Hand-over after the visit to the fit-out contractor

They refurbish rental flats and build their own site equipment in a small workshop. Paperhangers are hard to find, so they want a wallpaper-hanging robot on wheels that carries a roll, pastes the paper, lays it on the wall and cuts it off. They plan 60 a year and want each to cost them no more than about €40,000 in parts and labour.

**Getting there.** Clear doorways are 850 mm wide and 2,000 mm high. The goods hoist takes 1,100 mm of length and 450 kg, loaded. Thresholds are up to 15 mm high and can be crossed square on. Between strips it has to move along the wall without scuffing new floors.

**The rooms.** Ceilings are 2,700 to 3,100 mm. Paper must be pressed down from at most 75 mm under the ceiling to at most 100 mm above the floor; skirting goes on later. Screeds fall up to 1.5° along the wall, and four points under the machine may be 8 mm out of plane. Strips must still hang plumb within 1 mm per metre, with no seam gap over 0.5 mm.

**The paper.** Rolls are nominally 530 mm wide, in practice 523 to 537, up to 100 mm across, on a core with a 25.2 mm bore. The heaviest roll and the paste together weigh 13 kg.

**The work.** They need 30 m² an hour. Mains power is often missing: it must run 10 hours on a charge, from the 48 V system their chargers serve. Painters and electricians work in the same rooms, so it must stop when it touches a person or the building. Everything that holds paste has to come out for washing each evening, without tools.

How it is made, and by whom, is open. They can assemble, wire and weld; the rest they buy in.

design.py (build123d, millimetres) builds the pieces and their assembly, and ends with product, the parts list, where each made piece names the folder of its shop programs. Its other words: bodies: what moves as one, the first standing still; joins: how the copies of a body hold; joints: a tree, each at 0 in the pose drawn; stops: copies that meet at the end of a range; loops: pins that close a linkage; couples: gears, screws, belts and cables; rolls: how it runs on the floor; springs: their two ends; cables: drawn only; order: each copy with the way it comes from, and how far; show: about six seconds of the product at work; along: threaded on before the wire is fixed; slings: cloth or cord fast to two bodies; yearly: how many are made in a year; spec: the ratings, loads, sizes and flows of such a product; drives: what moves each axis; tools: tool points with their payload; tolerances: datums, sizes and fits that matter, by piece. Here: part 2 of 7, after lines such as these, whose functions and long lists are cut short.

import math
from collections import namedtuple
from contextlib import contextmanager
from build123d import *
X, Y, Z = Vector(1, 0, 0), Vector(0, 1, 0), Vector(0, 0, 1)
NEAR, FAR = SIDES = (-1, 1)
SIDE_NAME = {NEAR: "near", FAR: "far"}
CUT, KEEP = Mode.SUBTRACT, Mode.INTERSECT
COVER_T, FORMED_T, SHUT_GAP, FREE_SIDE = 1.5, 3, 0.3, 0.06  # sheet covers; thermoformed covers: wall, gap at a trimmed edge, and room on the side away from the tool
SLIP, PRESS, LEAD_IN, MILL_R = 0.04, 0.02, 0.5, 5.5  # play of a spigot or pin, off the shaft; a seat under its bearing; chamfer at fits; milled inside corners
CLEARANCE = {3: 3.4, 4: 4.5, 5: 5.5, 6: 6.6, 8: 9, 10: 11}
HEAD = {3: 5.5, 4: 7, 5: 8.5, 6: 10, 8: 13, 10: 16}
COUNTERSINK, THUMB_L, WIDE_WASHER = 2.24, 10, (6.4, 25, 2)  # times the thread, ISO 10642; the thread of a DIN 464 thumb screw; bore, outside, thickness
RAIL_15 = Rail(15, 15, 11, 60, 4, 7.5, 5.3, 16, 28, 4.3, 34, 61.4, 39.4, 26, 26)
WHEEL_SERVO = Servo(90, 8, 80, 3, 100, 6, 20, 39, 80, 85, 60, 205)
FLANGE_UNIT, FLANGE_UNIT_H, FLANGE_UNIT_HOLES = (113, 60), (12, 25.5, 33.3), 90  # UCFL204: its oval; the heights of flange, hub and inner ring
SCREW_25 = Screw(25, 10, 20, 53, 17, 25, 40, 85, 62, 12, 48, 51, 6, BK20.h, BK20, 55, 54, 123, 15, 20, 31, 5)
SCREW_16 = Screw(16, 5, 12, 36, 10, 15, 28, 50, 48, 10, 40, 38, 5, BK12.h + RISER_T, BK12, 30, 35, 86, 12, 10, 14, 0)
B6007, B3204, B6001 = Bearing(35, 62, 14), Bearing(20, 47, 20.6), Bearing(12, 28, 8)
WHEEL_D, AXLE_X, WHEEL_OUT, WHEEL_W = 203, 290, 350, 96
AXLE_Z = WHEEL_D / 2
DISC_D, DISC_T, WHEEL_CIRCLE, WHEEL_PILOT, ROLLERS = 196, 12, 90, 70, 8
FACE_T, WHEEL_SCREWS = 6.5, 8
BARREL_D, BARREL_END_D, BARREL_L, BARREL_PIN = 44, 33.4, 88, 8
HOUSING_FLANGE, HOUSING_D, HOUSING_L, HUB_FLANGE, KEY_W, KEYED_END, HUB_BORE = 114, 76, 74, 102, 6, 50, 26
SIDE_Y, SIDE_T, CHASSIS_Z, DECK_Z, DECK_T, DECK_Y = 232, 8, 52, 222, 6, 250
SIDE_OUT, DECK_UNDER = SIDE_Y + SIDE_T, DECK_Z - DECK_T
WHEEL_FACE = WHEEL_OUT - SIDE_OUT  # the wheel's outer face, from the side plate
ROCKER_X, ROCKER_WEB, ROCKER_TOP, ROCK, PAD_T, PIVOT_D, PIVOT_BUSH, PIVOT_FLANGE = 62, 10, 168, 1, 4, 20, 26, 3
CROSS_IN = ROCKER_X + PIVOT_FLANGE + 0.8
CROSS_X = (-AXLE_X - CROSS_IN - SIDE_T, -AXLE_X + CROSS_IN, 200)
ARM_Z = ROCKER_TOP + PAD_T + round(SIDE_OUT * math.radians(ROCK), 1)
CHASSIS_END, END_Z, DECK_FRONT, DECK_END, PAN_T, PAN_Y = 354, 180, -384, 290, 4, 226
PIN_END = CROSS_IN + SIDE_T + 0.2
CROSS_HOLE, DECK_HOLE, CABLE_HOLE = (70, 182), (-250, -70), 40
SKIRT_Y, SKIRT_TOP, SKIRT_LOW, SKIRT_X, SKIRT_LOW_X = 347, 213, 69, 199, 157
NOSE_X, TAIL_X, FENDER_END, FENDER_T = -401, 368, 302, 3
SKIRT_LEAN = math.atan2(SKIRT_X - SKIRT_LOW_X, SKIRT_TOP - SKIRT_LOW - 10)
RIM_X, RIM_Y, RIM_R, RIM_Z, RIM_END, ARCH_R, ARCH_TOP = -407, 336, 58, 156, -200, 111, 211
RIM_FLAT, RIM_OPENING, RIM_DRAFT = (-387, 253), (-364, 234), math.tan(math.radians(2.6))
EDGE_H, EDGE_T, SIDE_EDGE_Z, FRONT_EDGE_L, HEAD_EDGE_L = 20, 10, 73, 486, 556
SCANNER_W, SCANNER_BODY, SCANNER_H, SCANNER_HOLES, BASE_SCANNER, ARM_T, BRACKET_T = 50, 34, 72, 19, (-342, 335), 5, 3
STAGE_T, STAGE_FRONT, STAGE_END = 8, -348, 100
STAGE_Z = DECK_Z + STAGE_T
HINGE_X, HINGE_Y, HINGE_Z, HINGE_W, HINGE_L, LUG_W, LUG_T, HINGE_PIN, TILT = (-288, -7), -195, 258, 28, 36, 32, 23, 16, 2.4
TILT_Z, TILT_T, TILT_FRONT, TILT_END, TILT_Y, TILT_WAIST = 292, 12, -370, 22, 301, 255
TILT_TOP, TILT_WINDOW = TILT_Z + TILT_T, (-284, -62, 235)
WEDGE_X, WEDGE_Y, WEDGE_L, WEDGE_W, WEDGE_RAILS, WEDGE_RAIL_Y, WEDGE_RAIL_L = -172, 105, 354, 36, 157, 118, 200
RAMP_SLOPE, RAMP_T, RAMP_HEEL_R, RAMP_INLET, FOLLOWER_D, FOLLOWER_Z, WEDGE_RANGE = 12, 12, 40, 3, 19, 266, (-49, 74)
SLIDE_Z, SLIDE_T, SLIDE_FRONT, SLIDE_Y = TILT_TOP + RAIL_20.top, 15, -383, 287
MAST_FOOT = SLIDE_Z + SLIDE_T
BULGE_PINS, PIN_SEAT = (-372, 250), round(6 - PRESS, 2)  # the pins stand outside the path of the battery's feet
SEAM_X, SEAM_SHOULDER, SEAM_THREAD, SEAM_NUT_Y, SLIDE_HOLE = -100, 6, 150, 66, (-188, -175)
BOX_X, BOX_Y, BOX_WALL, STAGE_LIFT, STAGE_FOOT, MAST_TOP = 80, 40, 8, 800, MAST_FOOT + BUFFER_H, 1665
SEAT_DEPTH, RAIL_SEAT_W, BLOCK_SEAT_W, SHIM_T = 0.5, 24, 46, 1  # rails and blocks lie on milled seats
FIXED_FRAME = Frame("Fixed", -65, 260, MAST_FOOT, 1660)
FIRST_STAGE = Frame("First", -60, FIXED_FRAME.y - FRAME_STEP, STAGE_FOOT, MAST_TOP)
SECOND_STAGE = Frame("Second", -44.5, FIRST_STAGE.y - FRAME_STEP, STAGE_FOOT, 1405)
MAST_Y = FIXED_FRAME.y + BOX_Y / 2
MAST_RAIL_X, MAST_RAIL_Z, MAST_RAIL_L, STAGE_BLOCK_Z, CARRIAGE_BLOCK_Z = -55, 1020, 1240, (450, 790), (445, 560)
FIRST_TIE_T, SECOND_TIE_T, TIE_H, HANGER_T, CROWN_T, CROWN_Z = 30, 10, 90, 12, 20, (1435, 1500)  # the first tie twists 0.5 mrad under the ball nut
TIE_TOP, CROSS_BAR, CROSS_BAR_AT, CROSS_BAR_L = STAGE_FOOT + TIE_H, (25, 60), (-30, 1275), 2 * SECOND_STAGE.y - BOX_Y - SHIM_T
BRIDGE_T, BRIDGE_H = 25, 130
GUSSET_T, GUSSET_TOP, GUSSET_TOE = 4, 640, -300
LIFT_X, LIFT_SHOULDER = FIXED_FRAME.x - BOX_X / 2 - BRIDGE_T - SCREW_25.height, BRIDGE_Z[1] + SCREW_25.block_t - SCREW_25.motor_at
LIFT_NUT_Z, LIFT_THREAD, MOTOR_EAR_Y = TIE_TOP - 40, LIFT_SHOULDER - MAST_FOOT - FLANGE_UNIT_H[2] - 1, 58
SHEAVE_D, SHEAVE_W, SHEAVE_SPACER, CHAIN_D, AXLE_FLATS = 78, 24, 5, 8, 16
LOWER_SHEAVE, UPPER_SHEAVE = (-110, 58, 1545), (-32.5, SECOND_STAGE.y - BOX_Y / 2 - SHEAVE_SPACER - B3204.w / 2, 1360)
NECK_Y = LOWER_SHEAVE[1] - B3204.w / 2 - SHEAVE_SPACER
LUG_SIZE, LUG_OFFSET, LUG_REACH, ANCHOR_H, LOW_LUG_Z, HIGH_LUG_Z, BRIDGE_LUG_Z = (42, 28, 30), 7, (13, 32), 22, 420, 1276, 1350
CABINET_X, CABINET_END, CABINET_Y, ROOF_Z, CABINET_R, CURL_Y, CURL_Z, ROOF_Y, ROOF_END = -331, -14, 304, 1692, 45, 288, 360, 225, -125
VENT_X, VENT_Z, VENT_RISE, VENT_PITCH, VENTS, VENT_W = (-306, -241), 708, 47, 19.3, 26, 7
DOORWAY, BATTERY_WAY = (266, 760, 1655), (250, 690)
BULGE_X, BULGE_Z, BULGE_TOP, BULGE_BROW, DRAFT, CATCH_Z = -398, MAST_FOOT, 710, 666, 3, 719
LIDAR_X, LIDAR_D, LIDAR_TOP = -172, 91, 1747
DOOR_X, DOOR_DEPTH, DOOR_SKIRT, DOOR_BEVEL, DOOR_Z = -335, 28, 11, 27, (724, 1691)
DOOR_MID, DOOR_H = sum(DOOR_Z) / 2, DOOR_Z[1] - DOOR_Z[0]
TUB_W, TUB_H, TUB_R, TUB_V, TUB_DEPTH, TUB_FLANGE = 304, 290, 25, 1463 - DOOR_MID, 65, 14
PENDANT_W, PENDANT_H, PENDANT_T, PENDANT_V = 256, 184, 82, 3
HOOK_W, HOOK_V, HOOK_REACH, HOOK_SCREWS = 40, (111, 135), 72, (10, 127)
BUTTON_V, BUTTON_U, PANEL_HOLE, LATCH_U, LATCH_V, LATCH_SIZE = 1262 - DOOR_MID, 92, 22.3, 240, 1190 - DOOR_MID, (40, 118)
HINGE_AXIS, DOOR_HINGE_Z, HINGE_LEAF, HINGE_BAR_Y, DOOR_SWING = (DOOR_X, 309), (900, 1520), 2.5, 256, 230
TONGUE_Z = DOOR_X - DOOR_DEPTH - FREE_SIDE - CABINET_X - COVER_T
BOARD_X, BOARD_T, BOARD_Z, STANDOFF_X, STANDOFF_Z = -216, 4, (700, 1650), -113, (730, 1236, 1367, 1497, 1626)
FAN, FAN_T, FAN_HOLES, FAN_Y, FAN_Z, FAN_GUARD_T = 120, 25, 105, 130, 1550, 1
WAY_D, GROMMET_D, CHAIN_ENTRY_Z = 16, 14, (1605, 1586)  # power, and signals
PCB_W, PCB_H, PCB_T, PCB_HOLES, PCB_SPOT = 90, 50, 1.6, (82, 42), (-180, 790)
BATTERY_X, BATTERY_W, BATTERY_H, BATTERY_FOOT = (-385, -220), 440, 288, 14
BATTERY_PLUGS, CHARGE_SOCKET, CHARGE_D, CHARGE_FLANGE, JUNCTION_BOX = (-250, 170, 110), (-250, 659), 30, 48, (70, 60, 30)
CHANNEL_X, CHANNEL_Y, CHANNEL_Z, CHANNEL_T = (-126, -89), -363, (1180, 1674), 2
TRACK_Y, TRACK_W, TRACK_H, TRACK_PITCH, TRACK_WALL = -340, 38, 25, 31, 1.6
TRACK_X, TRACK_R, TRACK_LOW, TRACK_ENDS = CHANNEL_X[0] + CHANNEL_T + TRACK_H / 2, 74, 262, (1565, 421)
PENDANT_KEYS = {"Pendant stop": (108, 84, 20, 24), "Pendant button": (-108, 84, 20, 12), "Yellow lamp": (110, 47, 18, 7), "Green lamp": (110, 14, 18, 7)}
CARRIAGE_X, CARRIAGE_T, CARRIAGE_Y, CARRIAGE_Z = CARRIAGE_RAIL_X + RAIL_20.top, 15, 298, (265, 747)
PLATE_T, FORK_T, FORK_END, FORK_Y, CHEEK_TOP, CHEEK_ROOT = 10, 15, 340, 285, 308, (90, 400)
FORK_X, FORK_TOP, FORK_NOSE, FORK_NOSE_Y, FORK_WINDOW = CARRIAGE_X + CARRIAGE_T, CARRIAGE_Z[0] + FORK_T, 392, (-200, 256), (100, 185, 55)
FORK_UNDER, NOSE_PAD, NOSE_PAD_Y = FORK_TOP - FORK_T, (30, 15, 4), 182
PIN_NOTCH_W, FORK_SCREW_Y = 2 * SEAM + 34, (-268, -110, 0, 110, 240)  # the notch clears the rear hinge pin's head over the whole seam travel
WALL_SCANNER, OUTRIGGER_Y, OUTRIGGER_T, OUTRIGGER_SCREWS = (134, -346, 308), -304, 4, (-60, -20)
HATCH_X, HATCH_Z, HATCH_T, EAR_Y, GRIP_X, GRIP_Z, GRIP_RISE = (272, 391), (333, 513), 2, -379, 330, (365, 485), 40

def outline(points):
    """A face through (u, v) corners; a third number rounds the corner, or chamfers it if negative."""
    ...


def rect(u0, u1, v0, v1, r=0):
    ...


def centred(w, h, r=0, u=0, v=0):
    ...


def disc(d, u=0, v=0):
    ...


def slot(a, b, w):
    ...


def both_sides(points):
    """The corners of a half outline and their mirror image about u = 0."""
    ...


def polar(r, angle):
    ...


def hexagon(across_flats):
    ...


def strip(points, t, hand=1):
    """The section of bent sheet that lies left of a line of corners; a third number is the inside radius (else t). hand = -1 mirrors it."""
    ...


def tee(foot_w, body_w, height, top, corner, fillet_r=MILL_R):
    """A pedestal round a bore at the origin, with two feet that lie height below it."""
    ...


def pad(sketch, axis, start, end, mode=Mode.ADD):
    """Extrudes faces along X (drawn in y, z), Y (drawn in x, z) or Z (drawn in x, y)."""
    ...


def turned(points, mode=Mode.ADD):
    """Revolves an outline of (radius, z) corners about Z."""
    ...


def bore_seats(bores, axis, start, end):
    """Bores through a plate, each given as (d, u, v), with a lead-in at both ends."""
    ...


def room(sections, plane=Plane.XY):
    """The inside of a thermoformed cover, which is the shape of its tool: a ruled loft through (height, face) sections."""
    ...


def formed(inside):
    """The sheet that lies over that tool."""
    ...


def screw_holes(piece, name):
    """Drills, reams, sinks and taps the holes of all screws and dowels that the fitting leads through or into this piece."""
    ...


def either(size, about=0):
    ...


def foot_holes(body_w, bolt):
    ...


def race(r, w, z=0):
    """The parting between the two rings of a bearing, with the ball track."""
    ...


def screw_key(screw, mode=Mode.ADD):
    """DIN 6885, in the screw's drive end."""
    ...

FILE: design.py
def make_ball_screw(screw, thread_l):
    r, journal, end = screw.d / 2, screw.journal / 2, screw.end / 2
    with BuildPart() as shaft:
        turned([(0, -screw.journal_l - screw.end_l), (end, -screw.journal_l - screw.end_l, -LEAD_IN), (end, -screw.journal_l), (journal, -screw.journal_l),
            (journal, 0), (r, 0), (r, thread_l), (screw.tail / 2, thread_l), (screw.tail / 2, thread_l + screw.tail_l, -LEAD_IN), (0, thread_l + screw.tail_l)])
        if screw.key:
            screw_key(screw, CUT)
    return shaft.part


def make_ball_nut(screw):
    """The flange seats with its upper face on z = 0."""
    with BuildPart() as nut:
        pad(disc(screw.flange), Z, -screw.flange_t, 0)
        pad(centred(screw.flange, screw.flat), Z, -screw.flange_t, 0, KEEP)
        pad(disc(screw.nut - SLIP), Z, 0, screw.nut_l - screw.flange_t)
        pad([disc(screw.d + 0.4), *[disc(CLEARANCE[screw.bolt], *polar(screw.circle / 2, a)) for a in range(45, 360, 90)]], Z, -screw.flange_t, screw.nut_l,
            CUT)
    return nut.part


def make_support(screw, fixed):
    unit = screw.unit
    (start, end), bore = ((-unit.length, 0), screw.journal) if fixed else ((1, 1 + unit.tail_l), screw.tail)
    with BuildPart() as housing:
        pad(outline(both_sides([(unit.w / 2, -unit.h), (unit.w / 2, unit.shoulder - unit.h), (unit.hump / 2, unit.shoulder - unit.h),
            (unit.hump / 2, unit.top - unit.h, -2)])), Z, start, end)
        turned([(0, start), *race(bore / 2 + 4.05, end - start if fixed else screw.tail_l, start), (bore / 2 + 4.05, end), (0, end)], CUT)
        screw_holes(housing, f"{'Fixed' if fixed else 'Floating'} support {screw.d}")
    return housing.part


def make_flange_support(screw):
    """z = 0 lies at the thread's end, 1 clear of the inner ring."""
    (length, hub), (flange_t, hub_h, height) = FLANGE_UNIT, FLANGE_UNIT_H
    face, ear, seat = 1 + height, (length - FLANGE_UNIT_HOLES) / 2, screw.tail / 2 + 4.05
    taper = math.asin((hub - 2 * ear) / FLANGE_UNIT_HOLES)
    tip, waist = hub / 2 / math.sin(taper), hub / 2 / math.cos(taper)
    with BuildPart() as housing:
        pad(outline([(tip, 0, ear), (0, waist, hub / 2), (-tip, 0, ear), (0, -waist, hub / 2)]), Z, face - flange_t, face)
        pad(disc(hub - 2), Z, face - hub_h, face)
        turned([(0, 1), *race(seat, screw.tail_l, 1), (seat, face), (0, face)], CUT)
        screw_holes(housing, f"Floating support {screw.d}")
    return housing.part


def make_support_sleeve(screw, fixed):
    (start, end), bore = ((-screw.unit.length, 0), screw.journal) if fixed else ((1, 1 + screw.tail_l), screw.tail)
    with BuildPart() as sleeve:
        turned([(bore / 2, start), *race(bore / 2 + 4, end - start, start), (bore / 2, end)])
        if fixed:  # its lock nut
            pad(centred(bore + 5.4, bore + 5.4, -3), Z, start - 8, start)
            pad(disc(bore), Z, start - 8, start, CUT)
    return sleeve.part


def make_plate(w, h, t, name, r=1):
    with BuildPart() as plate:
        pad(centred(w, h, r), Z, 0, t)
        screw_holes(plate, name)
    return plate.part


def make_spring_pin(d, length):
    """ISO 8752."""
    with BuildPart() as pin:
        turned([(0.3 * d, 0), (d / 2, 0, -0.1 * d), (d / 2, length, -0.1 * d), (0.3 * d, length)])
        pad(rect(0, d, -0.15, 0.15), Z, 0, length, CUT)
    return pin.part


def make_thumb_screw():
    """DIN 464."""
    with BuildPart() as screw:
        turned([(0, -THUMB_L), (2.5, -THUMB_L, -LEAD_IN), (2.5, 0), (5, 0), (5, 7.5), (10, 7.5, -LEAD_IN), (10, 11.5, -LEAD_IN), (0, 11.5)])
    return screw.part


def make_coupling(screw, servo):
    r, length = screw.coupling / 2, screw.coupling_l
    with BuildPart() as coupling:
        turned([(screw.end / 2, 0), (r, 0), (r, -0.35 * length), (r - 2, -0.35 * length), (r - 2, -0.65 * length), (r, -0.65 * length), (r, -length),
            (servo.shaft / 2, -length), (servo.shaft / 2, -screw.end_l), (screw.end / 2, -screw.end_l)])
        if screw.key:
            pad(rect(0, screw.end / 2 + 2.3, *either(screw.key / 2)), Z, -screw.end_l, 0, CUT)
            pad(rect(0, servo.shaft / 2 + 2.8, *either(KEY_W / 2)), Z, -length, -screw.end_l, CUT)
        screw_holes(coupling, f"Coupling {screw.d}")
    return coupling.part


def make_motor_block(screw, servo):
    half, heel = servo.flange / 2 + 2, 2 - screw.height - BRIDGE_T
    with BuildPart() as block:
        if screw.unit.tail_l:
            pad(tee(2 * foot_holes(servo.flange + 2, 5) + 14, servo.flange + 2, screw.height, servo.flange / 2 + 1, -2), Z, 0, screw.block_t)
        else:
            pad(outline(both_sides([(MOTOR_EAR_Y + 10, heel), (MOTOR_EAR_Y + 10, 3 - screw.height), (half, 3 - screw.height, MILL_R), (half, half, -4)])), Z, 0,
                screw.block_t)
        bore_seats([(servo.pilot, 0, 0)], Z, 0, screw.block_t)
        screw_holes(block, f"Motor block {servo.flange}")
    return block.part


# ---------------------------------------------------------------- base


def make_chassis_side():
    with BuildPart() as side:
        notch = -AXLE_X + CROSS_IN
        pad(outline([(CROSS_X[0], ARM_Z), (notch, ARM_Z, 4), (notch, CHASSIS_Z), (CHASSIS_END, CHASSIS_Z), (CHASSIS_END, END_Z), (DECK_END, DECK_UNDER),
            (CROSS_X[0], DECK_UNDER)]), Y, *either(SIDE_T / 2))
        pad([disc(WHEEL_SERVO.pilot, AXLE_X, AXLE_Z), rect(-170, -20, 85, 185, 20), rect(20, 170, 85, 185, 20)], Y, *either(SIDE_T), CUT)
        screw_holes(side, "Chassis side")
    return side.part


def make_cross_plate():
    with BuildPart() as plate:
        pad(rect(*either(SIDE_Y), CHASSIS_Z, DECK_UNDER), X, 0, SIDE_T)
        pad([disc(PIVOT_D, 0, AXLE_Z), *[disc(CABLE_HOLE, s * CROSS_HOLE[0], CROSS_HOLE[1]) for s in SIDES],
            *[centred(130, 70, 15, s * 125, 110) for s in SIDES]], X, 0, SIDE_T, CUT)
        screw_holes(plate, "Cross plate")
    return plate.part


def make_end_plate():
    with BuildPart() as plate:
        pad(rect(*either(SIDE_Y), CHASSIS_Z, END_Z), X, -SIDE_T, 0)
        pad([centred(180, 66, 15, s * 108, 120) for s in SIDES], X, -SIDE_T, 0, CUT)
        screw_holes(plate, "End plate")
    return plate.part


def make_deck():
    with BuildPart() as deck:
        pad(outline([(DECK_FRONT, -DECK_Y, 20), (DECK_END, -DECK_Y), (DECK_END, DECK_Y), (DECK_FRONT, DECK_Y, 20)]), Z, -DECK_T, 0)
        pad([disc(CABLE_HOLE, *DECK_HOLE), rect(-180, 40, -150, 150, 25)], Z, -DECK_T, 0, CUT)
        screw_holes(deck, "Deck")
    return deck.part


def make_floor_pan():
    with BuildPart() as pan:
        pad(rect(CROSS_X[0] - PAN_T, CHASSIS_END + PAN_T, *either(PAN_Y), 5), Z, -PAN_T, 0)
        screw_holes(pan, "Floor pan")
    return pan.part


def make_rocker_web():
    with BuildPart() as web:
        pad(rect(*either(SIDE_Y), -38, 55), X, *either(ROCKER_WEB / 2))
        pad([disc(PIVOT_BUSH), *[centred(150, 44, 15, s * 125, 8) for s in SIDES]], X, *either(ROCKER_WEB), CUT)
    return web.part


def make_rocker_end():
    with BuildPart() as end:
        pad(rect(*either(ROCKER_X), CHASSIS_Z + 2 - AXLE_Z, ROCKER_TOP - AXLE_Z), Y, *either(SIDE_T / 2))
        pad(disc(WHEEL_SERVO.pilot), Y, *either(SIDE_T), CUT)
        screw_holes(end, "Rocker end")
    return end.part


def make_rocker_pin():
    r = (PIVOT_D - SLIP) / 2
    half = [(r, PIN_END), (9.5, PIN_END), (9.5, PIN_END + 1.3), (r, PIN_END + 1.3), (r, PIN_END + 4, -LEAD_IN)]  # DIN 471 grooves
    with BuildPart() as pin:
        turned([(0, -PIN_END - 4), *[(p[0], -p[1], *p[2:]) for p in reversed(half)], *half, (0, PIN_END + 4)])
    return pin.part


def make_rocker_pad():
    with BuildPart() as rubber:
        pad(centred(80, SIDE_T), Z, -PAD_T, 0)
    return rubber.part


def make_wheel_housing():
    """z = 0 lies on the side plate; the two N7 seats take 6007 bearings."""
    seat, land, spigot = (B6007.d - PRESS) / 2, B6007.d / 2 - 3, (WHEEL_SERVO.pilot - SLIP) / 2
    with BuildPart() as housing:
        turned([(seat, -4, -LEAD_IN), (spigot, -4, -LEAD_IN), (spigot, 0), (HOUSING_FLANGE / 2, 0), (HOUSING_FLANGE / 2, 10, -LEAD_IN), (HOUSING_D / 2, 10, 1),
            (HOUSING_D / 2, HOUSING_L, -LEAD_IN),
                (seat, HOUSING_L, -LEAD_IN), (seat, HOUSING_L - B6007.w), (land, HOUSING_L - B6007.w), (land, 2 + B6007.w), (seat, 2 + B6007.w)])
        screw_holes(housing, "Wheel housing")
    return housing.part


def make_wheel_hub():
    r, bore, face = (B6007.bore + PRESS / 2) / 2, WHEEL_SERVO.shaft / 2, WHEEL_FACE - DISC_T
    with BuildPart() as hub:
        turned([(bore, -3, -LEAD_IN), (r, -3, -LEAD_IN), (r, 0.3), (16.5, 0.3), (16.5, 1.9), (r, 1.9), (r, HOUSING_L), (r + 3.5, HOUSING_L),
            (r + 3.5, face - 12, 1), (HUB_FLANGE / 2, face - 12, -LEAD_IN), (HUB_FLANGE / 2, face),
                ((WHEEL_PILOT - SLIP) / 2, face), ((WHEEL_PILOT - SLIP) / 2, WHEEL_FACE - 1, -LEAD_IN), (32, WHEEL_FACE - 1), (26, WHEEL_FACE - 8),
                    (HUB_BORE / 2, WHEEL_FACE - 8), (HUB_BORE / 2, KEYED_END), (bore, KEYED_END)])
        pad(rect(0, bore + 2.8, *either(KEY_W / 2)), Z, -3, KEYED_END, CUT)  # DIN 6885 keyway
        screw_holes(hub, "Wheel hub")
    return hub.part


def make_hub_plug():
    with BuildPart() as plug:
        turned([(0, -6), (HUB_BORE / 2 + 0.1, -6, -LEAD_IN), (HUB_BORE / 2 + 0.1, 0), (16, 0), (15, 1), (0, 1.5)])
    return plug.part


def barrel_places(hand):
    """The rollers of a Mecanum wheel, each at 45 degrees to its axle."""
    return [Pos(0, 0, WHEEL_FACE - WHEEL_W / 2) * Rot(0, 0, k * 360 / ROLLERS) * Pos((WHEEL_D - BARREL_D) / 2, 0, 0) * Rot(-45 * hand, 0, 0)
        for k in range(ROLLERS)]


def make_wheel_roller():
    half, end, pin = BARREL_L / 2, BARREL_END_D / 2, BARREL_PIN / 2
    with BuildPart() as roller:
        with BuildSketch(Plane.XZ):
            with BuildLine():
                ThreePointArc((end, -half), (BARREL_D / 2, 0), (end, half))
                Polyline((end, half), (pin, half), (pin, half + 16), (0, half + 16), (0, -half - 16), (pin, -half - 16), (pin, -half), (end, -half))
            make_face()
        revolve(axis=Axis.Z)
    return roller.part


def make_wheel(hand, name, face=False):
    """The body that carries the rollers, or the face plate that closes it."""
    inner, rim = WHEEL_FACE - WHEEL_W, DISC_D / 2
    with BuildPart() as wheel:
        turned([(52, inner), (rim, inner, -1), (rim, inner + DISC_T), (55, inner + DISC_T), (55, WHEEL_FACE - DISC_T), (rim, WHEEL_FACE - DISC_T),
            (rim, WHEEL_FACE - 1, -1), (62, WHEEL_FACE - 1), (60, WHEEL_FACE),
                (WHEEL_PILOT / 2, WHEEL_FACE), (WHEEL_PILOT / 2, WHEEL_FACE - DISC_T), (52, WHEEL_FACE - DISC_T)])
        with Locations(*barrel_places(hand)):
            Cylinder(BARREL_D / 2 - 0.5, BARREL_L + 1, mode=CUT)
            Cylinder(BARREL_PIN / 2, BARREL_L + 34, mode=CUT)
            with Locations((0, 0, BARREL_L / 2 + 26), (0, 0, -BARREL_L / 2 - 26)):
                Cylinder(8.5, 24, mode=CUT)
        pad([disc(4, *polar(WHEEL_CIRCLE / 2, a)) for a in (35, 215)], Z, WHEEL_FACE - FACE_T, WHEEL_FACE, CUT)
        split(bisect_by=Plane.XY.offset(WHEEL_FACE - FACE_T), keep=Keep.TOP if face else Keep.BOTTOM)
        screw_holes(wheel, name)
    return wheel.part


def make_side_skirt():
    """Drawn for the far side."""
    top = STAGE_Z + COVER_T
    with BuildPart() as skirt:
        pad(strip([(PAN_Y + 3, CHASSIS_Z - COVER_T), (SKIRT_Y - 24, CHASSIS_Z - COVER_T), (SKIRT_Y, SKIRT_LOW), (SKIRT_Y, SKIRT_TOP), (DECK_Y + 3, top),
            (SIDE_Y + 1, top)], COVER_T), X, *either(SKIRT_X))
        pad(outline(both_sides([(SKIRT_LOW_X, 0), (SKIRT_LOW_X, SKIRT_LOW + 5), (SKIRT_X, SKIRT_TOP - 5), (SKIRT_X, 250)])), Y, 0, WHEEL_OUT, KEEP)
        screw_holes(skirt, "Side skirt")
    return skirt.part


def make_arch_liner(s, name):
    """Closes a side skirt toward the wheel; z runs up the skirt's slanted end."""
    edge, top = SKIRT_Y - COVER_T - 1, (SKIRT_TOP - SKIRT_LOW - 10) / math.cos(SKIRT_LEAN)
    with BuildPart() as liner:
        pad(strip([(0, s * edge), (0, s * SIDE_OUT), (20, s * SIDE_OUT)][::s], COVER_T), Z, -14, top)
        pad(outline([(s * (edge - 14), -14), (s * edge, -14), (s * edge, -2)]), X, 0, COVER_T, CUT)
        screw_holes(liner, name)
    return liner.part


def make_nose_skirt():
    under, top, cheek = CHASSIS_Z - PAN_T - COVER_T, 200, SIDE_OUT + COVER_T
    with BuildPart() as skirt:
        pad(strip([(NOSE_X, top), (NOSE_X, SKIRT_LOW), (NOSE_X + 20, under), (CROSS_X[0] + 10, under)], COVER_T), Y, *either(SIDE_OUT - COVER_T))
        pad(strip([(-335, cheek), (NOSE_X, cheek), (NOSE_X, -cheek), (-335, -cheek)], COVER_T), Z, SKIRT_LOW + 4, top)
        pad(outline([(-378, SKIRT_LOW), (-330, SKIRT_LOW), (-330, ARM_Z + 2), (-378, ARM_Z + 2, 5)]), Y, *either(cheek), CUT)
        screw_holes(skirt, "Nose skirt")
    return skirt.part


def make_tail_skirt():
    under, top = CHASSIS_Z - PAN_T - COVER_T, DECK_Z + COVER_T
    with BuildPart() as skirt:
        pad(strip([(CHASSIS_END - 16, under), (TAIL_X, under), (TAIL_X, END_Z + 6), (DECK_END + 4, top), (DECK_END - 20, top)], COVER_T), Y,
            *either(SIDE_Y - 4))
        screw_holes(skirt, "Tail skirt")
    return skirt.part


def make_fender():
    """Drawn for the far side, about its middle."""
    with BuildPart() as fender:
        pad(strip([(RIM_Y, SKIRT_TOP - 5), (RIM_Y - 15, SKIRT_TOP + 3), (DECK_Y + 5, DECK_Z + FENDER_T), (SIDE_Y - 2, DECK_Z + FENDER_T)], FENDER_T), X,
            *either((FENDER_END - SKIRT_X) / 2 - 0.5))
        screw_holes(fender, "Fender")
    return fender.part


def rim_room():
    wall = lambda inset: rect(RIM_X + inset, RIM_END + 70 - inset, *either(RIM_Y - inset), RIM_R - inset)
    return room([*[(z, wall(FORMED_T + (z - RIM_Z) * RIM_DRAFT)) for z in (RIM_Z - 10, SKIRT_TOP - 2)],
        (DECK_Z, rect(RIM_FLAT[0], RIM_END + 40, *either(RIM_FLAT[1]), 20))])


def rim_opening():
    return rect(RIM_OPENING[0], RIM_END + 20, *either(RIM_OPENING[1]), 10)


def rim_arch():
    rise = ARCH_TOP - AXLE_Z
    foot, crown = (-AXLE_X - math.sqrt(ARCH_R**2 - h**2) for h in (RIM_Z - 5 - AXLE_Z, rise))
    middle = Vector(-AXLE_X, AXLE_Z) + Vector(polar(ARCH_R, 130))
    corners = [(crown, ARCH_TOP), (RIM_END + 10, ARCH_TOP), (RIM_END + 10, RIM_Z - 5), (foot, RIM_Z - 5)]
    return Face(Wire([Edge.make_three_point_arc(corners[-1], middle, corners[0]), *[Edge.make_line(a, b) for a, b in zip(corners, corners[1:])]]))


def rim_arch_line(s):
    """The edge of a wheel arch along the middle of the wall, from its foot to the rim's end."""
    line = []
    for z in [*[z for a in range(28, 90, 3) if (z := AXLE_Z + polar(ARCH_R, a)[1]) < ARCH_TOP], ARCH_TOP]:
        x, inset = -AXLE_X - math.sqrt(ARCH_R**2 - (z - AXLE_Z) ** 2), FORMED_T / 2 + (z - RIM_Z) * RIM_DRAFT
        line.append(Vector(x, s * (RIM_Y - RIM_R + math.sqrt((RIM_R - inset) ** 2 - max(RIM_X + RIM_R - x, 0) ** 2)), z))
    return [*line, Vector(RIM_END + 5, line[-1].Y, ARCH_TOP)]


def make_rim():
    with BuildPart() as rim:
        formed(rim_room())
        pad(rect(RIM_X - 5, RIM_END, *either(WHEEL_OUT)), Z, RIM_Z, DECK_Z + 10, KEEP)
        pad(rim_opening(), Z, DECK_Z - 2, DECK_Z + 10, CUT)
        for s in SIDES:
            pad(rim_arch(), Y, s * DECK_Y, s * WHEEL_OUT, CUT)
        screw_holes(rim, "Rim")
    return rim.part


def make_safety_edge(length):
    with BuildPart() as edge:
        pad(outline([(0, 0), (EDGE_H, 0), (EDGE_H, EDGE_T, 3), (0, EDGE_T, 3)]), X, *either(length / 2))
        pad(rect(3, EDGE_H - 3, 3, EDGE_T - 2.5, 1), X, *either(length / 2 - 3), CUT)
    return edge.part


def make_scanner():
    with BuildPart() as scanner:
        pad(centred(SCANNER_W, SCANNER_W, 4), Z, 0, SCANNER_BODY)
        turned([(0, SCANNER_BODY), (22, SCANNER_BODY), (17, SCANNER_H, 2), (0, SCANNER_H)])
        screw_holes(scanner, "Corner scanner")
    return scanner.part


def make_scanner_arm():
    with BuildPart() as arm:
        pad(outline([(-26, 14, 8), (-26, -14, 8), (0, -100, 4), (50, -100, 4), (50, -84, 4), (26, 14, 8)]), Z, 0, ARM_T)
        screw_holes(arm, "Scanner arm")
    return arm.part


def make_case(w, h, depth, name, fins=0):
    """A bought electrical unit: its back lies on z = 0, with two mounting ears, cooling fins at the side and a row of plugs in front."""
    with BuildPart() as case:
        pad(centred(w, h + 24, 2), Z, 0, 2)
        pad(centred(w, h, 2), Z, 0, depth - 6)
        pad([centred(0.4 * w, h / 5, 0, 0, k * h / 4) for k in (-1, 0, 1)], Z, depth - 6, depth)
        if fins:
            pad([rect(-w / 2, 5 - w / 2, z, z + 3) for z in range(6, depth - 12, 6)], Y, *either(h / 2), CUT)
        screw_holes(case, name)
    return case.part


# ---------------------------------------------------------------- stage


def make_stage_plate():
    with BuildPart() as plate:
        half = [(STAGE_FRONT, SIDE_Y, 5), (RIM_END + 2, SIDE_Y, 3), (RIM_END + 2, DECK_Y), (STAGE_END, DECK_Y, 5)]
        pad(outline([*[(p[0], -p[1], *p[2:]) for p in half], *reversed(half)]), Z, -STAGE_T, 0)
        pad([disc(CABLE_HOLE, *DECK_HOLE), rect(-105, -45, -140, 200, 20), rect(-305, -232, 0, 200, 20)], Z, -STAGE_T, 0, CUT)
        pad(rect(3, 21, 20, 90, 5), Z, -STAGE_T, 0, CUT)  # the rear ramp's heel dips in here
        screw_holes(plate, "Stage plate")
    return plate.part


def make_hinge_block():
    with BuildPart() as block:
        pad(tee(2 * foot_holes(HINGE_W, 6) + 14, HINGE_W, HINGE_Z - STAGE_Z, HINGE_W / 2, HINGE_W / 2 - 2), Z, 0, HINGE_L)
        screw_holes(block, "Hinge block")
    return block.part


def make_hinge_lug():
    with BuildPart() as lug:
        pad(tee(2 * foot_holes(LUG_W, 6) + 14, LUG_W, TILT_Z - HINGE_Z, LUG_W / 2, LUG_W / 2), Z, 0, LUG_T)
        bore_seats([(HINGE_PIN + 4, 0, 0)], Z, 0, LUG_T)
        screw_holes(lug, "Hinge lug")
    return lug.part


def make_wedge_bar():
    """Drawn about the ball nut; it rests on a rail block at each end."""
    screw_z = STAGE_Z + SCREW_16.height
    seat, end = STAGE_Z + RAIL_15.top - screw_z, WEDGE_L / 2
    with BuildPart() as bar:
        pad(outline(both_sides([(WEDGE_RAILS - 26, -22), (WEDGE_RAILS - 26, seat, MILL_R), (end, seat), (end, 13), (WEDGE_RAILS - 40, 13),
            (WEDGE_RAILS - 53, 0, MILL_R), (26, 0, MILL_R), (26, 22, -3)])), Z, 0, WEDGE_W)
        bore_seats([(SCREW_16.nut, 0, 0)], Z, 0, WEDGE_W)
        screw_holes(bar, "Wedge bar")
    return bar.part


def make_cam_follower():
    with BuildPart() as follower:
        turned([(0, -12), (4, -12), (4, 0), (6.5, 0), (6.5, 1.5), (FOLLOWER_D / 2, 1.5), (FOLLOWER_D / 2, 12.5, -0.3), (0, 12.5)])
        pad(hexagon(4), Z, 9, 12.5, CUT)
    return follower.part


def make_ramp():
    """Drawn about the follower. The slot lifts the plate and holds it down."""
    rise, top = math.tan(math.radians(RAMP_SLOPE)), TILT_Z + RAMP_INLET - FOLLOWER_Z
    low, high = WEDGE_RANGE[0] - 3, WEDGE_RANGE[1] + 3
    with BuildPart() as ramp:
        pad(outline([(-125, top), (low - 16, (low - 16) * rise - 16, RAMP_HEEL_R), (105, 105 * rise - 16, 4), (105, top)]), Z, *either(RAMP_T / 2))
        pad(slot((low, low * rise), (high, high * rise), FOLLOWER_D + 0.08), Z, *either(RAMP_T), CUT)
        screw_holes(ramp, "Ramp")
    return ramp.part


def make_tilt_plate():
    half = [(TILT_FRONT, TILT_Y, 3), (-334, TILT_Y, 3), (-300, TILT_WAIST, 20), (TILT_END, TILT_WAIST, 5)]
    with BuildPart() as plate:
        pad(outline([*[(p[0], -p[1], p[2]) for p in half], *reversed(half)]), Z, 0, TILT_T)
        pad(rect(*TILT_WINDOW[:2], *either(TILT_WINDOW[2]), 12), Z, 0, TILT_T, CUT)
        ramps_x = either(WEDGE_L / 2 + 1 + RAMP_T / 2, WEDGE_X)  # the ramps are let into the underside
        pad([rect(*either(RAMP_T / 2 + 0.5, x), *either(122, WEDGE_Y - 10), MILL_R) for x in ramps_x], Z, 0, RAMP_INLET, CUT)
        screw_holes(plate, "Tilt plate")
    return plate.part


def make_seam_nut_block():
    """Drawn about the ball nut, upside down like the drive that hangs under the slide plate."""
    seat, reach = SLIDE_Z - SCREW_16.height - TILT_TOP, -28 - SEAM_X
    with BuildPart() as block:
        pad(outline([(-26, 21, -3), (26, 21, -3), (26, seat, MILL_R), (reach, seat), (reach, -20), (-26, -20)]), Z, 0, 30)
        bore_seats([(SCREW_16.nut, 0, 0)], Z, 0, 30)
        screw_holes(block, "Seam nut block")
    return block.part


def make_slide_plate():
    with BuildPart() as plate:
        pad(rect(SLIDE_FRONT, TILT_END, *either(SLIDE_Y), 3), Z, 0, SLIDE_T)
        pad([disc(CABLE_HOLE, *SLIDE_HOLE), rect(-325, -245, -170, 170, 20), *[disc(PIN_SEAT, BULGE_PINS[0], s * BULGE_PINS[1]) for s in SIDES]], Z, 0, SLIDE_T,
            CUT)
        screw_holes(plate, "Slide plate")
    return plate.part


# ---------------------------------------------------------------- mast


def back(frame):
    return frame.x - BOX_X / 2


def upright_seats(frame, s):
    """The milled strips along an upright: the way that each faces, its middle in the section, and its width."""
    across = MAST_RAIL_X - frame.x
    rail = (X, (BOX_X / 2, 0), RAIL_SEAT_W) if frame == SECOND_STAGE else (Y * -s, (across, -s * BOX_Y / 2), RAIL_SEAT_W)
    return [rail] + [(Y * s, (across, s * BOX_Y / 2), BLOCK_SEAT_W)] * (frame != FIXED_FRAME)


def make_upright(frame, s):
    with BuildPart() as upright:
        pad(centred(BOX_X, BOX_Y, 1), Z, frame.foot, frame.top)
        pad(centred(BOX_X - 2 * BOX_WALL, BOX_Y - 2 * BOX_WALL), Z, frame.foot, frame.top, CUT)
        for out, middle, w in upright_seats(frame, s):
            pad(centred(*((2 * SEAT_DEPTH, w) if out == X else (w, 2 * SEAT_DEPTH)), 0, *middle), Z, frame.foot, frame.top, CUT)
        screw_holes(upright, f"{frame.name} upright {SIDE_NAME[s]}")
    return upright.part


def make_tie(frame, low, high, t, name):
    """A flat bar across the backs of a frame's uprights."""
    with BuildPart() as tie:
        pad(rect(*either(frame.y + BOX_Y / 2 - 2), low, high), X, -t, 0)
        screw_holes(tie, name)
    return tie.part


def make_hanger():
    """It reaches down from the crown, so that the upper chains start below their sheaves."""
    half, foot = UPPER_SHEAVE[1] + LUG_OFFSET + 1, HIGH_LUG_Z - LUG_SIZE[2] / 2 - 2
    with BuildPart() as hanger:
        pad(rect(*either(half), foot, CROWN_Z[1], 3), X, 0, HANGER_T)
        pad(rect(*either(half - 45), foot + 35, CROWN_Z[0] - 20, 15), X, 0, HANGER_T, CUT)
        screw_holes(hanger, "Anchor hanger")
    return hanger.part


def make_crown():
    """The first stage's upper tie; its raised middle carries the lower sheaves' axle."""
    half, top = FIRST_STAGE.y + BOX_Y / 2 - 2, LOWER_SHEAVE[2] - AXLE_FLATS / 2
    with BuildPart() as crown:
        pad(outline(both_sides([(half, CROWN_Z[0], 3), (half, CROWN_Z[1], 3), (NECK_Y - SHUT_GAP, CROWN_Z[1], 1), (NECK_Y - SHUT_GAP, top)])), X, -CROWN_T, 0)
        screw_holes(crown, "First stage crown")
    return crown.part

def make_gusset(s, name):
    heel, end = back(FIXED_FRAME), FIXED_FRAME.x + BOX_X / 2
    with BuildPart() as gusset:
        pad(strip([(MAST_Y - 34, MAST_FOOT), (MAST_Y + GUSSET_T, MAST_FOOT), (MAST_Y + GUSSET_T, GUSSET_TOP)], GUSSET_T, s), X, GUSSET_TOE, end)
        pad(outline([(GUSSET_TOE, MAST_FOOT), (heel - 7, MAST_FOOT), (heel - 7, MAST_FOOT + 14, 2), (end, MAST_FOOT + 14), (end, GUSSET_TOP),
            (heel, GUSSET_TOP), (GUSSET_TOE, MAST_FOOT + 40)]), Y, *either(WHEEL_OUT), KEEP)
        screw_holes(gusset, name)
    return gusset.part


def make_sheave():
    """Drawn about the chain's plane; the seat takes a 3204 bearing."""
    root, rim, half, seat = (SHEAVE_D - CHAIN_D) / 2, (SHEAVE_D + CHAIN_D) / 2, SHEAVE_W / 2, (B3204.d - PRESS) / 2
    with BuildPart() as sheave:
        turned([(seat, -half, -LEAD_IN), (rim, -half, -LEAD_IN), (rim, -4.5), (root, -4.5), (root, 4.5), (rim, 4.5), (rim, half, -LEAD_IN), (seat - 2, half),
            (seat - 2, B3204.w / 2), (seat, B3204.w / 2)])
    return sheave.part


def make_sheave_axle(lower, flats=True):
    """It carries a pair of sheaves, with a DIN 471 groove beside each. The lower one lies by a flat on the crown, the upper one in both uprights."""
    r = (B3204.bore - SLIP) / 2
    groove, end = (LOWER_SHEAVE[1] + B3204.w / 2, LOWER_SHEAVE[1] + 15) if lower else (UPPER_SHEAVE[1] - B3204.w / 2 - 1.3, SECOND_STAGE.y - 10)
    half = [(r, groove), (9.5, groove), (9.5, groove + 1.3), (r, groove + 1.3), (r, end, -LEAD_IN)]
    with BuildPart() as axle:
        turned([(0, -end), *[(p[0], -p[1], *p[2:]) for p in reversed(half)], *half, (0, end)])
        if lower and flats:
            pad([rect(s * AXLE_FLATS / 2, s * B3204.bore, *either(B3204.bore)) for s in SIDES], Z, *either(NECK_Y), CUT)
            screw_holes(axle, "Lower sheave axle")
    return axle.part


def make_anchor_lug():
    """x stands off the plate that carries it; the anchor is set in the slot."""
    with BuildPart() as lug:
        pad(rect(0, LUG_SIZE[0], *either(LUG_SIZE[1] / 2, -LUG_OFFSET + 1)), Z, *either(LUG_SIZE[2] / 2))
        pad(slot((LUG_REACH[0], 0), (LUG_REACH[1], 0), CLEARANCE[8]), Z, *either(LUG_SIZE[2]), CUT)
        screw_holes(lug, "Anchor lug")
    return lug.part


def make_chain_anchor(length):
    with BuildPart() as anchor:
        turned([(0, -length), (4, -length, -LEAD_IN), (4, 0), (0, 0)])
        pad(centred(13, 13, 2), Z, 0, ANCHOR_H)
        pad(rect(*either(CHAIN_D / 2 + 0.2), 10, ANCHOR_H), X, *either(7), CUT)
        pad(disc(3, 0, ANCHOR_H - 6), Y, *either(7.5))  # the chain's end pin
    return anchor.part


def make_lift_nut_block():
    with BuildPart() as block:
        pad(tee(2 * foot_holes(64, 8) + 18, 64, back(FIRST_STAGE) - FIRST_TIE_T - LIFT_X, 32, -6), Z, 0, TIE_TOP - LIFT_NUT_Z)
        bore_seats([(SCREW_25.nut, 0, 0)], Z, 0, TIE_TOP - LIFT_NUT_Z)
        screw_holes(block, "Lift nut block")
    return block.part


def make_sensor(w, h, depth, name, lens=0):
    """Its back lies on z = 0, with two mounting ears."""
    with BuildPart() as sensor:
        pad(centred(w, h + 24, 3), Z, 0, 2)
        pad(centred(w, h, 3), Z, 0, depth)
        if lens:
            turned([(0, depth), (lens / 2, depth), (lens / 2, depth + lens / 2), (lens / 2 - 1.5, depth + lens / 2), (lens / 2 - 2, depth + lens / 2 - 2),
                (0, depth + lens / 2 - 1)])
        screw_holes(sensor, name)
    return sensor.part


# ---------------------------------------------------------------- cabinet


def cabinet_line(inset=0):
    """The cabinet's section on the far side, from the curl at its foot up to the roof."""
    y, lean = CABINET_Y - inset, inset / math.sqrt(2)
    return [(CURL_Y - lean, CURL_Z + lean), (y, CURL_Z + y - CURL_Y + 2 * lean, CABINET_R - COVER_T), (y, ROOF_Z - inset, CABINET_R - COVER_T),
        (ROOF_Y, ROOF_Z - inset)]


def make_cabinet_side(s, name):
    with BuildPart() as side:
        pad(strip(cabinet_line(), COVER_T, s), X, CABINET_X, CABINET_END)
        pad([slot((VENT_X[0], z), (VENT_X[1], z + VENT_RISE), VENT_W) for z in (VENT_Z + k * VENT_PITCH for k in range(VENTS))], Y, *either(WHEEL_OUT), CUT)
        if s == NEAR:
            pad([disc(GROMMET_D, STANDOFF_X, z) for z in CHAIN_ENTRY_Z], Y, *either(WHEEL_OUT), CUT)
        else:
            pad(disc(CHARGE_D + 0.5, *CHARGE_SOCKET), Y, *either(WHEEL_OUT), CUT)
        screw_holes(side, name)
    return side.part


def make_roof():
    with BuildPart() as roof:
        pad(rect(CABINET_X, ROOF_END, *either(ROOF_Y)), Z, -COVER_T, 0)
        pad([*[centred(68, SHEAVE_W + 8, 4, ROOF_END, s * LOWER_SHEAVE[1]) for s in SIDES], disc(12, LIDAR_X - 14)], Z, -COVER_T, 0, CUT)
        screw_holes(roof, "Roof")
    return roof.part


def make_front_panel():
    line = cabinet_line(COVER_T)
    with BuildPart() as panel:
        pad(outline(both_sides([(BATTERY_WAY[0], BATTERY_WAY[1], 10), (BATTERY_WAY[0], line[0][1]), *line[:-1]])), X, 0, COVER_T)
        pad(rect(*either(DOORWAY[0]), *DOORWAY[1:], 15), X, 0, COVER_T, CUT)
        screw_holes(panel, "Front panel")
    return panel.part


def bulge_room():
    """z stands off the front panel, v is the height."""
    depth, inset = CABINET_X - BULGE_X - FORMED_T, FORMED_T / math.cos(math.atan2(BULGE_TOP - BULGE_BROW, CABINET_X - BULGE_X))
    section = lambda z: rect(*either(CABINET_Y - FORMED_T - DRAFT * z / depth), BULGE_Z + FORMED_T + DRAFT * z / depth,
        BULGE_TOP - inset - (BULGE_TOP - BULGE_BROW) * z / (depth + FORMED_T), CABINET_R - FORMED_T)
    return room([(z, section(z)) for z in (-10, depth)])


def make_bulge():
    with BuildPart() as bulge:
        formed(bulge_room())
        pad(centred(800, 2000), Z, -20, SHUT_GAP, CUT)
        pad([disc(6.5, s * BULGE_PINS[1], CABINET_X - BULGE_PINS[0]) for s in SIDES], Y, BULGE_Z, BULGE_Z + 10, CUT)
    return bulge.part


def make_dowel(d, length):
    with BuildPart() as pin:
        turned([(0, 0), (d / 2, 0, -0.1 * d), (d / 2, length, -0.1 * d), (0, length)])
    return pin.part


def make_cover_catch():
    """Holds the battery cover down on its pins."""
    slope = (BULGE_TOP - BULGE_BROW) / (CABINET_X - BULGE_X)
    with BuildPart() as catch:
        pad(strip([(CABINET_X - 20, BULGE_TOP + SHUT_GAP - 20 * slope), (CABINET_X, BULGE_TOP + SHUT_GAP), (CABINET_X, DOOR_Z[0] - 0.5)], COVER_T), Y,
            *either(6))
        screw_holes(catch, "Cover catch")
    return catch.part


def make_lidar():
    height = LIDAR_TOP - ROOF_Z
    with BuildPart() as lidar:
        turned([(0, 0), (35, 0), (35, 10), (43, height - 20), (LIDAR_D / 2, height - 20), (LIDAR_D / 2, height, 4), (0, height)])
        screw_holes(lidar, "Roof lidar")
    return lidar.part


def door_room():
    face = DOOR_DEPTH - FORMED_T
    section = lambda inset, r: centred(2 * (CABINET_Y - inset), DOOR_H - 2 * inset, r)
    inside = room([(-10, section(FORMED_T - 0.3, CABINET_R - FORMED_T + 0.3)), (DOOR_SKIRT - 2, section(FORMED_T + 0.3, CABINET_R - FORMED_T - 0.3)),
        (face, section(DOOR_BEVEL + FORMED_T, CABINET_R - DOOR_BEVEL - FORMED_T))])
    return inside.fillet(FORMED_T, inside.edges().filter_by(Plane.XY).filter_by_position(Axis.Z, 0, DOOR_DEPTH))


def door_windows():
    return [centred(TUB_W, TUB_H, TUB_R, 0, TUB_V), centred(LATCH_SIZE[0] - 8, LATCH_SIZE[1] - 8, 5, LATCH_U, LATCH_V),
        *[disc(PANEL_HOLE, k * BUTTON_U, BUTTON_V) for k in (-1, 0, 1)]]


def make_door():
    with BuildPart() as door:
        formed(door_room())
        pad(centred(800, 1200), Z, -20, SHUT_GAP, CUT)
        pad(door_windows(), Z, DOOR_DEPTH - FORMED_T, DOOR_DEPTH, CUT)
    return door.part


def tub_room():
    section = lambda z: centred(TUB_W - 2 * DRAFT * z / TUB_DEPTH, TUB_H - 2 * DRAFT * z / TUB_DEPTH, TUB_R - DRAFT * z / TUB_DEPTH)
    return room([(z, section(z)) for z in (-10, TUB_DEPTH)])


def make_tub():
    with BuildPart() as tub:
        formed(tub_room())
        pad(centred(TUB_W + 2 * TUB_FLANGE, TUB_H + 2 * TUB_FLANGE), Z, 0, FORMED_T)
        add(tub_room(), mode=CUT)
        pad(centred(400, 400), Z, -20, 0, CUT)
        pad(disc(12, 0, -60), Z, TUB_DEPTH, TUB_DEPTH + FORMED_T, CUT)
        screw_holes(tub, "Pendant recess")
    return tub.part


def make_pendant():
    """Its dock lies on z = 0."""
    w, h, rear = PENDANT_W / 2, PENDANT_H / 2, PENDANT_T - 38
    with BuildPart() as pendant:
        pad(centred(170, 150, 10), Z, 0, rear)
        pad(outline(both_sides([(w, -h, 22), (w, h + 14, 20), (w - 34, h + 14, 8), (w - 48, h, 8)])), Z, rear, PENDANT_T)
        chamfer(pendant.faces().sort_by(Axis.Z)[-1].edges(), 4)
        pad(strip([(75, h), (75, h + 18, 6), (58, h + 32, 6), (-58, h + 32, 6), (-75, h + 18, 6), (-75, h)], 9), Z, rear + 8, rear + 22)
        pad([centred(40, 16, 3, 0, h + 27), centred(20, 26, 2, w - 24, -h - 8)], Z, rear + 4, rear + 26)
        pad(pendant_screen(), Z, PENDANT_T - 1, PENDANT_T, CUT)
        pad([disc(d, u, v) for u, v, d, _ in PENDANT_KEYS.values()], Z, PENDANT_T - 5, PENDANT_T, CUT)
        screw_holes(pendant, "Pendant")
    return pendant.part


def make_pendant_hook():
    """Drawn on the dock; its leg reaches under the pendant's handle."""
    under, top = HOOK_V[0] - HATCH_T, HOOK_V[1]
    with BuildPart() as hook:
        pad(strip([(under, HOOK_REACH), (under, 0), (top, 0)], HATCH_T), X, *either(HOOK_W / 2))
        screw_holes(hook, "Pendant hook")
    return hook.part


def pendant_screen():
    return centred(196, 142, 2, -6, -6)


def make_pendant_screen():
    with BuildPart() as screen:
        pad(pendant_screen(), Z, PENDANT_T - 1, PENDANT_T - 0.3)
    return screen.part


def make_key(d, rise, head_d=0):
    """A round key, lamp or mushroom head that stands in a seat 5 deep."""
    with BuildPart() as key:
        turned([(0, -5), (d / 2, -5), (d / 2, rise, 1.5), (0, rise)])
        if head_d:
            turned([(0, rise - 14), (head_d / 2, rise - 14, 1), (head_d / 2 - 1.5, rise, 4), (0, rise)])
    return key.part


def make_bezel(collar_h):
    """The M22 x 1.5 body of a panel button."""
    with BuildPart() as bezel:
        turned([(0, -13), (11, -13), (11, 0), (14.75, 0), (14.75, collar_h, -1), (11, collar_h), (11, collar_h - 5), (0, collar_h - 5)])
    return bezel.part


def make_contact_block(w, h):
    with BuildPart() as block:
        pad(disc(29), Z, -11, 0)
        pad(centred(w, h, 2), Z, -44, -11)
        pad(disc(22), Z, -11, 0, CUT)
    return block.part


def make_isolator():
    with BuildPart() as isolator:
        pad(disc(22), Z, -13, 0)
        pad(centred(55, 67, 5), Z, 0, 9)
        turned([(0, 9), (24, 9), (22, 19, 2), (0, 19)])
        pad(centred(11, 46, 3), Z, 19, 32)
        pad([disc(8, u, v) for u in either(21) for v in either(27)], Z, 4, 9, CUT)  # the front plate's screw pockets
    return isolator.part


def make_latch():
    """A flush swing-handle latch; z = 0 lies on the door's face."""
    w, h = LATCH_SIZE
    with BuildPart() as latch:
        pad(centred(w, h, 6), Z, 0, 4)
        pad(centred(w - 8.2, h - 8.2, 5), Z, -22, 0)
        pad([disc(20, 0, h / 2 - 18), centred(24, h - 42, 3, 0, -13)], Z, 3, 4, CUT)
        pad([disc(17, 0, h / 2 - 18), centred(21, h - 45, 2, 0, -13)], Z, 3, 5)
        pad(outline(both_sides([(w / 2 - 3.4, -FORMED_T - FREE_SIDE), (w / 2 - 4.1, -FORMED_T - 5)])), Y, *either(h / 2 - 20))
        pad(disc(10.1), Z, -22, -19, CUT)
        pad(disc(14), Z, -19, -15, CUT)
    return latch.part


def make_latch_spindle():
    with BuildPart() as spindle:
        turned([(0, -15.1), (6.9, -15.1), (6.9, -18.9), (5, -18.9), (5, TONGUE_Z), (0, TONGUE_Z)])
        pad(centred(7, 7), Z, TONGUE_Z - BRACKET_T, TONGUE_Z)
        screw_holes(spindle, "Door latch spindle")
    return spindle.part


def make_latch_tongue():
    with BuildPart() as tongue:
        pad(slot((0, 0), (DOORWAY[0] - LATCH_U + 4, 0), 18), Z, -BRACKET_T, 0)
        pad(centred(7.2, 7.2), Z, -BRACKET_T, 0, CUT)
    return tongue.part


def make_hinge_bar():
    with BuildPart() as bar:
        pad(rect(DOOR_X - DOOR_DEPTH + FORMED_T, DOOR_X, *either(12.5, HINGE_BAR_Y)), Z, -30, 70)
        screw_holes(bar, "Hinge bar")
    return bar.part


def make_hinge_leaf(moving, name):
    """A flag hinge about z; the fixed leaf is the lower one and carries the pin."""
    face = 0 if moving else CABINET_X - DOOR_X - HINGE_LEAF
    low, high = (0, 40) if moving else (-40, 0)
    with BuildPart() as leaf:
        pad([disc(8), rect(face, face + HINGE_LEAF, -62 if moving else -36, 0)], Z, low, high)
        pad(disc(5.06 if moving else 5), Z, 0, 30 + moving, CUT if moving else Mode.ADD)
        screw_holes(leaf, name)
    return leaf.part


def make_mounting_plate():
    side, end = MAST_Y + BOARD_T, FIXED_FRAME.x + 4
    with BuildPart() as plate:
        pad(strip([(end, side), (BOARD_X, side), (BOARD_X, -side), (end, -side)], BOARD_T), Z, *BOARD_Z)
        grille = [(s * FAN_Y + u, math.sqrt((FAN / 2 - 6) ** 2 - u**2)) for s in SIDES for u in range(-50, 51, 10)]
        pad([slot((y, FAN_Z - half), (y, FAN_Z + half), VENT_W) for y, half in grille], X, BOARD_X, BOARD_X + BOARD_T, CUT)
        pad([disc(GROMMET_D, STANDOFF_X, z) for z in CHAIN_ENTRY_Z], Y, -side, -MAST_Y, CUT)
        screw_holes(plate, "Mounting plate")
    return plate.part


def make_standoff(d, length, name, stud_l=0):
    with BuildPart() as standoff:
        pad(hexagon(d + 3), Z, 0, length)
        if stud_l:
            pad(disc(d), Z, -stud_l, 0)
        screw_holes(standoff, name)
    return standoff.part


def make_fan():
    with BuildPart() as fan:
        pad(centred(FAN, FAN, 6), Z, 0, FAN_T)
        pad(disc(FAN - 4), Z, 0, FAN_T, CUT)
        pad(disc(42), Z, 0, FAN_T - 2)
        pad([slot((0, 0), polar(FAN / 2, a), 5) for a in range(45, 360, 90)], Z, 0, 3)
        pad([outline([polar(18, a), polar(FAN / 2 - 4, a + 8), polar(FAN / 2 - 4, a + 38), polar(18, a + 34)]) for a in range(0, 350, 51)], Z, 11, 13)
        screw_holes(fan, "Fan")
    return fan.part


def make_fan_guard():
    with BuildPart() as guard:
        pad(centred(FAN, FAN, 6), Z, 0, FAN_GUARD_T)
        pad([disc(d) - disc(d - 13) for d in range(FAN - 4, 40, -16)], Z, 0, FAN_GUARD_T, CUT)
        pad([slot(polar(FAN / 2, a), polar(FAN / 2, a + 180), 3) for a in (45, 135)], Z, 0, FAN_GUARD_T)
        screw_holes(guard, "Fan guard")
    return guard.part


def make_output_board():
    with BuildPart() as board:
        pad(centred(PCB_W, PCB_H), Z, 0, PCB_T)
        with Locations((0, 0, PCB_T)), GridLocations(*PCB_HOLES, 2, 2):
            Hole(1.6)
    return board.part


def make_battery():
    """A steel case on two feet, with a handle and its sockets for power and signals on top, and a grip in front to draw it out by."""
    front, rear = BATTERY_X
    with BuildPart() as battery:
        pad(rect(front, rear, *either(BATTERY_W / 2), 8), Z, BATTERY_FOOT, BATTERY_FOOT + BATTERY_H)
        pad([rect(CABINET_X + 5, rear, s * (BATTERY_W / 2 - 30), s * (BATTERY_W / 2 + 22), 4) for s in SIDES], Z, 0, BATTERY_FOOT)
        pad(strip([(70, BATTERY_FOOT + BATTERY_H), (70, BATTERY_FOOT + BATTERY_H + 30), (-70, BATTERY_FOOT + BATTERY_H + 30), (-70, BATTERY_FOOT + BATTERY_H)],
            8), X, -310, -295)
        pad([centred(36, w, 3, BATTERY_PLUGS[0], y) for w, y in zip((48, 30), BATTERY_PLUGS[1:])], Z, BATTERY_FOOT + BATTERY_H, BATTERY_FOOT + BATTERY_H + 16)
        pad(outline([(front, 120), (front + 35, 120), (front + 35, 175), (front + 8, 175), (front + 8, 155), (front, 155)]), Y, *either(60), CUT)
        screw_holes(battery, "Battery")
    return battery.part


def make_charge_socket():
    """Its flange lies on z = 0, under a sprung cap."""
    with BuildPart() as socket:
        pad(centred(CHARGE_FLANGE, CHARGE_FLANGE, 5), Z, 0, 3)
        turned([(0, -40), (CHARGE_D / 2, -40, -2), (CHARGE_D / 2, 6), (CHARGE_D / 2 + 2, 6), (CHARGE_D / 2 + 2, 14, 2), (0, 14)])
        screw_holes(socket, "Charging socket")
    return socket.part


def make_channel():
    (web, lip), inner = CHANNEL_X, -CABINET_Y
    with BuildPart() as channel:
        pad(strip([(lip, inner), (web, inner), (web, CHANNEL_Y), (lip, CHANNEL_Y)], CHANNEL_T), Z, *CHANNEL_Z)
        pad([centred(TRACK_W + 4, 2 * depth, 2, (inner + CHANNEL_Y) / 2, z) for z, depth in zip(CHANNEL_Z, (30, 22))], X, web, web + CHANNEL_T, CUT)
        pad([disc(HEAD[6], STANDOFF_X, z) for z in STANDOFF_Z[1:]], Y, CHANNEL_Y, CHANNEL_Y + CHANNEL_T, CUT)
        pad([disc(WAY_D, STANDOFF_X, z) for z in CHAIN_ENTRY_Z], Y, inner - CHANNEL_T, inner, CUT)
        screw_holes(channel, "Chain channel")
    return channel.part


def track_spot(run, off=0):
    """The point so far along the energy chain from its fixed end, and so far outside its middle line."""
    bend_z = TRACK_LOW + TRACK_H / 2 + TRACK_R
    fall, turn = TRACK_ENDS[0] - bend_z, math.pi * TRACK_R
    x, z = polar(TRACK_R + off, 180 + math.degrees(min(max(run - fall, 0), turn) / TRACK_R))
    return TRACK_X + TRACK_R + x, bend_z + z + max(fall - run, 0) + max(run - fall - turn, 0)


def track_length():
    return sum(TRACK_ENDS) - 2 * (TRACK_LOW + TRACK_H / 2 + TRACK_R) + math.pi * TRACK_R


def make_energy_chain():
    links = round(track_length() / TRACK_PITCH)
    pitch, half = track_length() / links, TRACK_H / 2
    edge = lambda s: [track_spot(pitch * k + run, s * (half - notch)) for k in range(links)
        for run, notch in ((0, 4), (5, 0), (pitch - 5, 0))] + [track_spot(track_length(), s * (half - 4))]
    rung = lambda k, s: outline([track_spot(pitch * k + run, s * off)
        for run, off in ((5, half), (pitch - 5, half), (pitch - 5, half - TRACK_WALL), (5, half - TRACK_WALL))])
    with BuildPart() as track:
        pad([rung(k, s) for k in range(links) for s in SIDES], Y, *either(TRACK_W / 2 - TRACK_WALL))
        for s in SIDES:
            pad(outline(edge(1) + edge(-1)[::-1]), Y, s * (TRACK_W / 2 - TRACK_WALL), s * TRACK_W / 2)
        screw_holes(track, "Energy chain")
    return track.part


# ---------------------------------------------------------------- carriage, advance and swivel


def make_carriage_plate():
    """It is solid from the cheeks to the rail blocks: the advanced head pitches 3.6 mrad."""
    low, high = CARRIAGE_Z
    with BuildPart() as plate:
        pad(outline(both_sides([(CARRIAGE_Y, low, 3), (CARRIAGE_Y, high, 3)])), X, 0, CARRIAGE_T)
        pad([rect(-60, 60, 330, 700, 15), *[rect(s * 165, s * 268, 560, 715, 15) for s in SIDES]], X, 0, CARRIAGE_T, CUT)
        pad(rect(*either(PIN_NOTCH_W / 2, HINGE_Y), low - FORK_T, FORK_TOP, 5), X, 0, CARRIAGE_T, CUT)
        screw_holes(plate, "Carriage plate")
    return plate.part


def make_fork_floor():
    """Its nose carries the advance rails under the head's weight."""
    near, far = FORK_NOSE_Y
    with BuildPart() as floor:
        pad(outline([(FORK_X, -FORK_Y), (FORK_END, -FORK_Y), (FORK_END, near, 10), (FORK_NOSE, near, 3), (FORK_NOSE, far, 3), (FORK_END, far, 10),
            (FORK_END, FORK_Y), (FORK_X, FORK_Y)]), Z, -FORK_T, 0)
        pad(rect(*FORK_WINDOW[:2], *either(FORK_WINDOW[2]), 15), Z, -FORK_T, 0, CUT)
        screw_holes(floor, "Fork floor")
    return floor.part


def make_fork_cheek(name):
    with BuildPart() as cheek:
        pad(outline([(FORK_X, FORK_UNDER), (FORK_END, FORK_UNDER, 3), (FORK_END, CHEEK_TOP, 3), (CHEEK_ROOT[0], CHEEK_TOP, 4),
            (CHEEK_ROOT[0] - 10, CHEEK_ROOT[1], 4), (FORK_X, CHEEK_ROOT[1])]), Y, *either(PLATE_T / 2))
        screw_holes(cheek, name)
    return cheek.part


def make_scanner_bracket():
    """An arm along the near side, whose end is turned out over the scanner."""
    (x, y, z), top, middle = WALL_SCANNER, WALL_SCANNER[2] + OUTRIGGER_T, SLIDE_Z + SLIDE_T / 2
    with BuildPart() as bracket:
        pad(strip([(OUTRIGGER_Y, top - 30), (OUTRIGGER_Y, top), (y - 28, top)], OUTRIGGER_T), X, *either(30, x))
        pad(outline([(x - 30, top - 30), (x - 30, top - 10), (x - 38, top - 10, 2), (20, middle + 11, 8), (OUTRIGGER_SCREWS[0] - 12, middle + 11, 3),
            (OUTRIGGER_SCREWS[0] - 12, middle - 11, 3), (0, middle - 11, 8), (x - 64, top - 30, 8)]), Y, OUTRIGGER_Y - OUTRIGGER_T, OUTRIGGER_Y)
        screw_holes(bracket, "Scanner bracket")
    return bracket.part
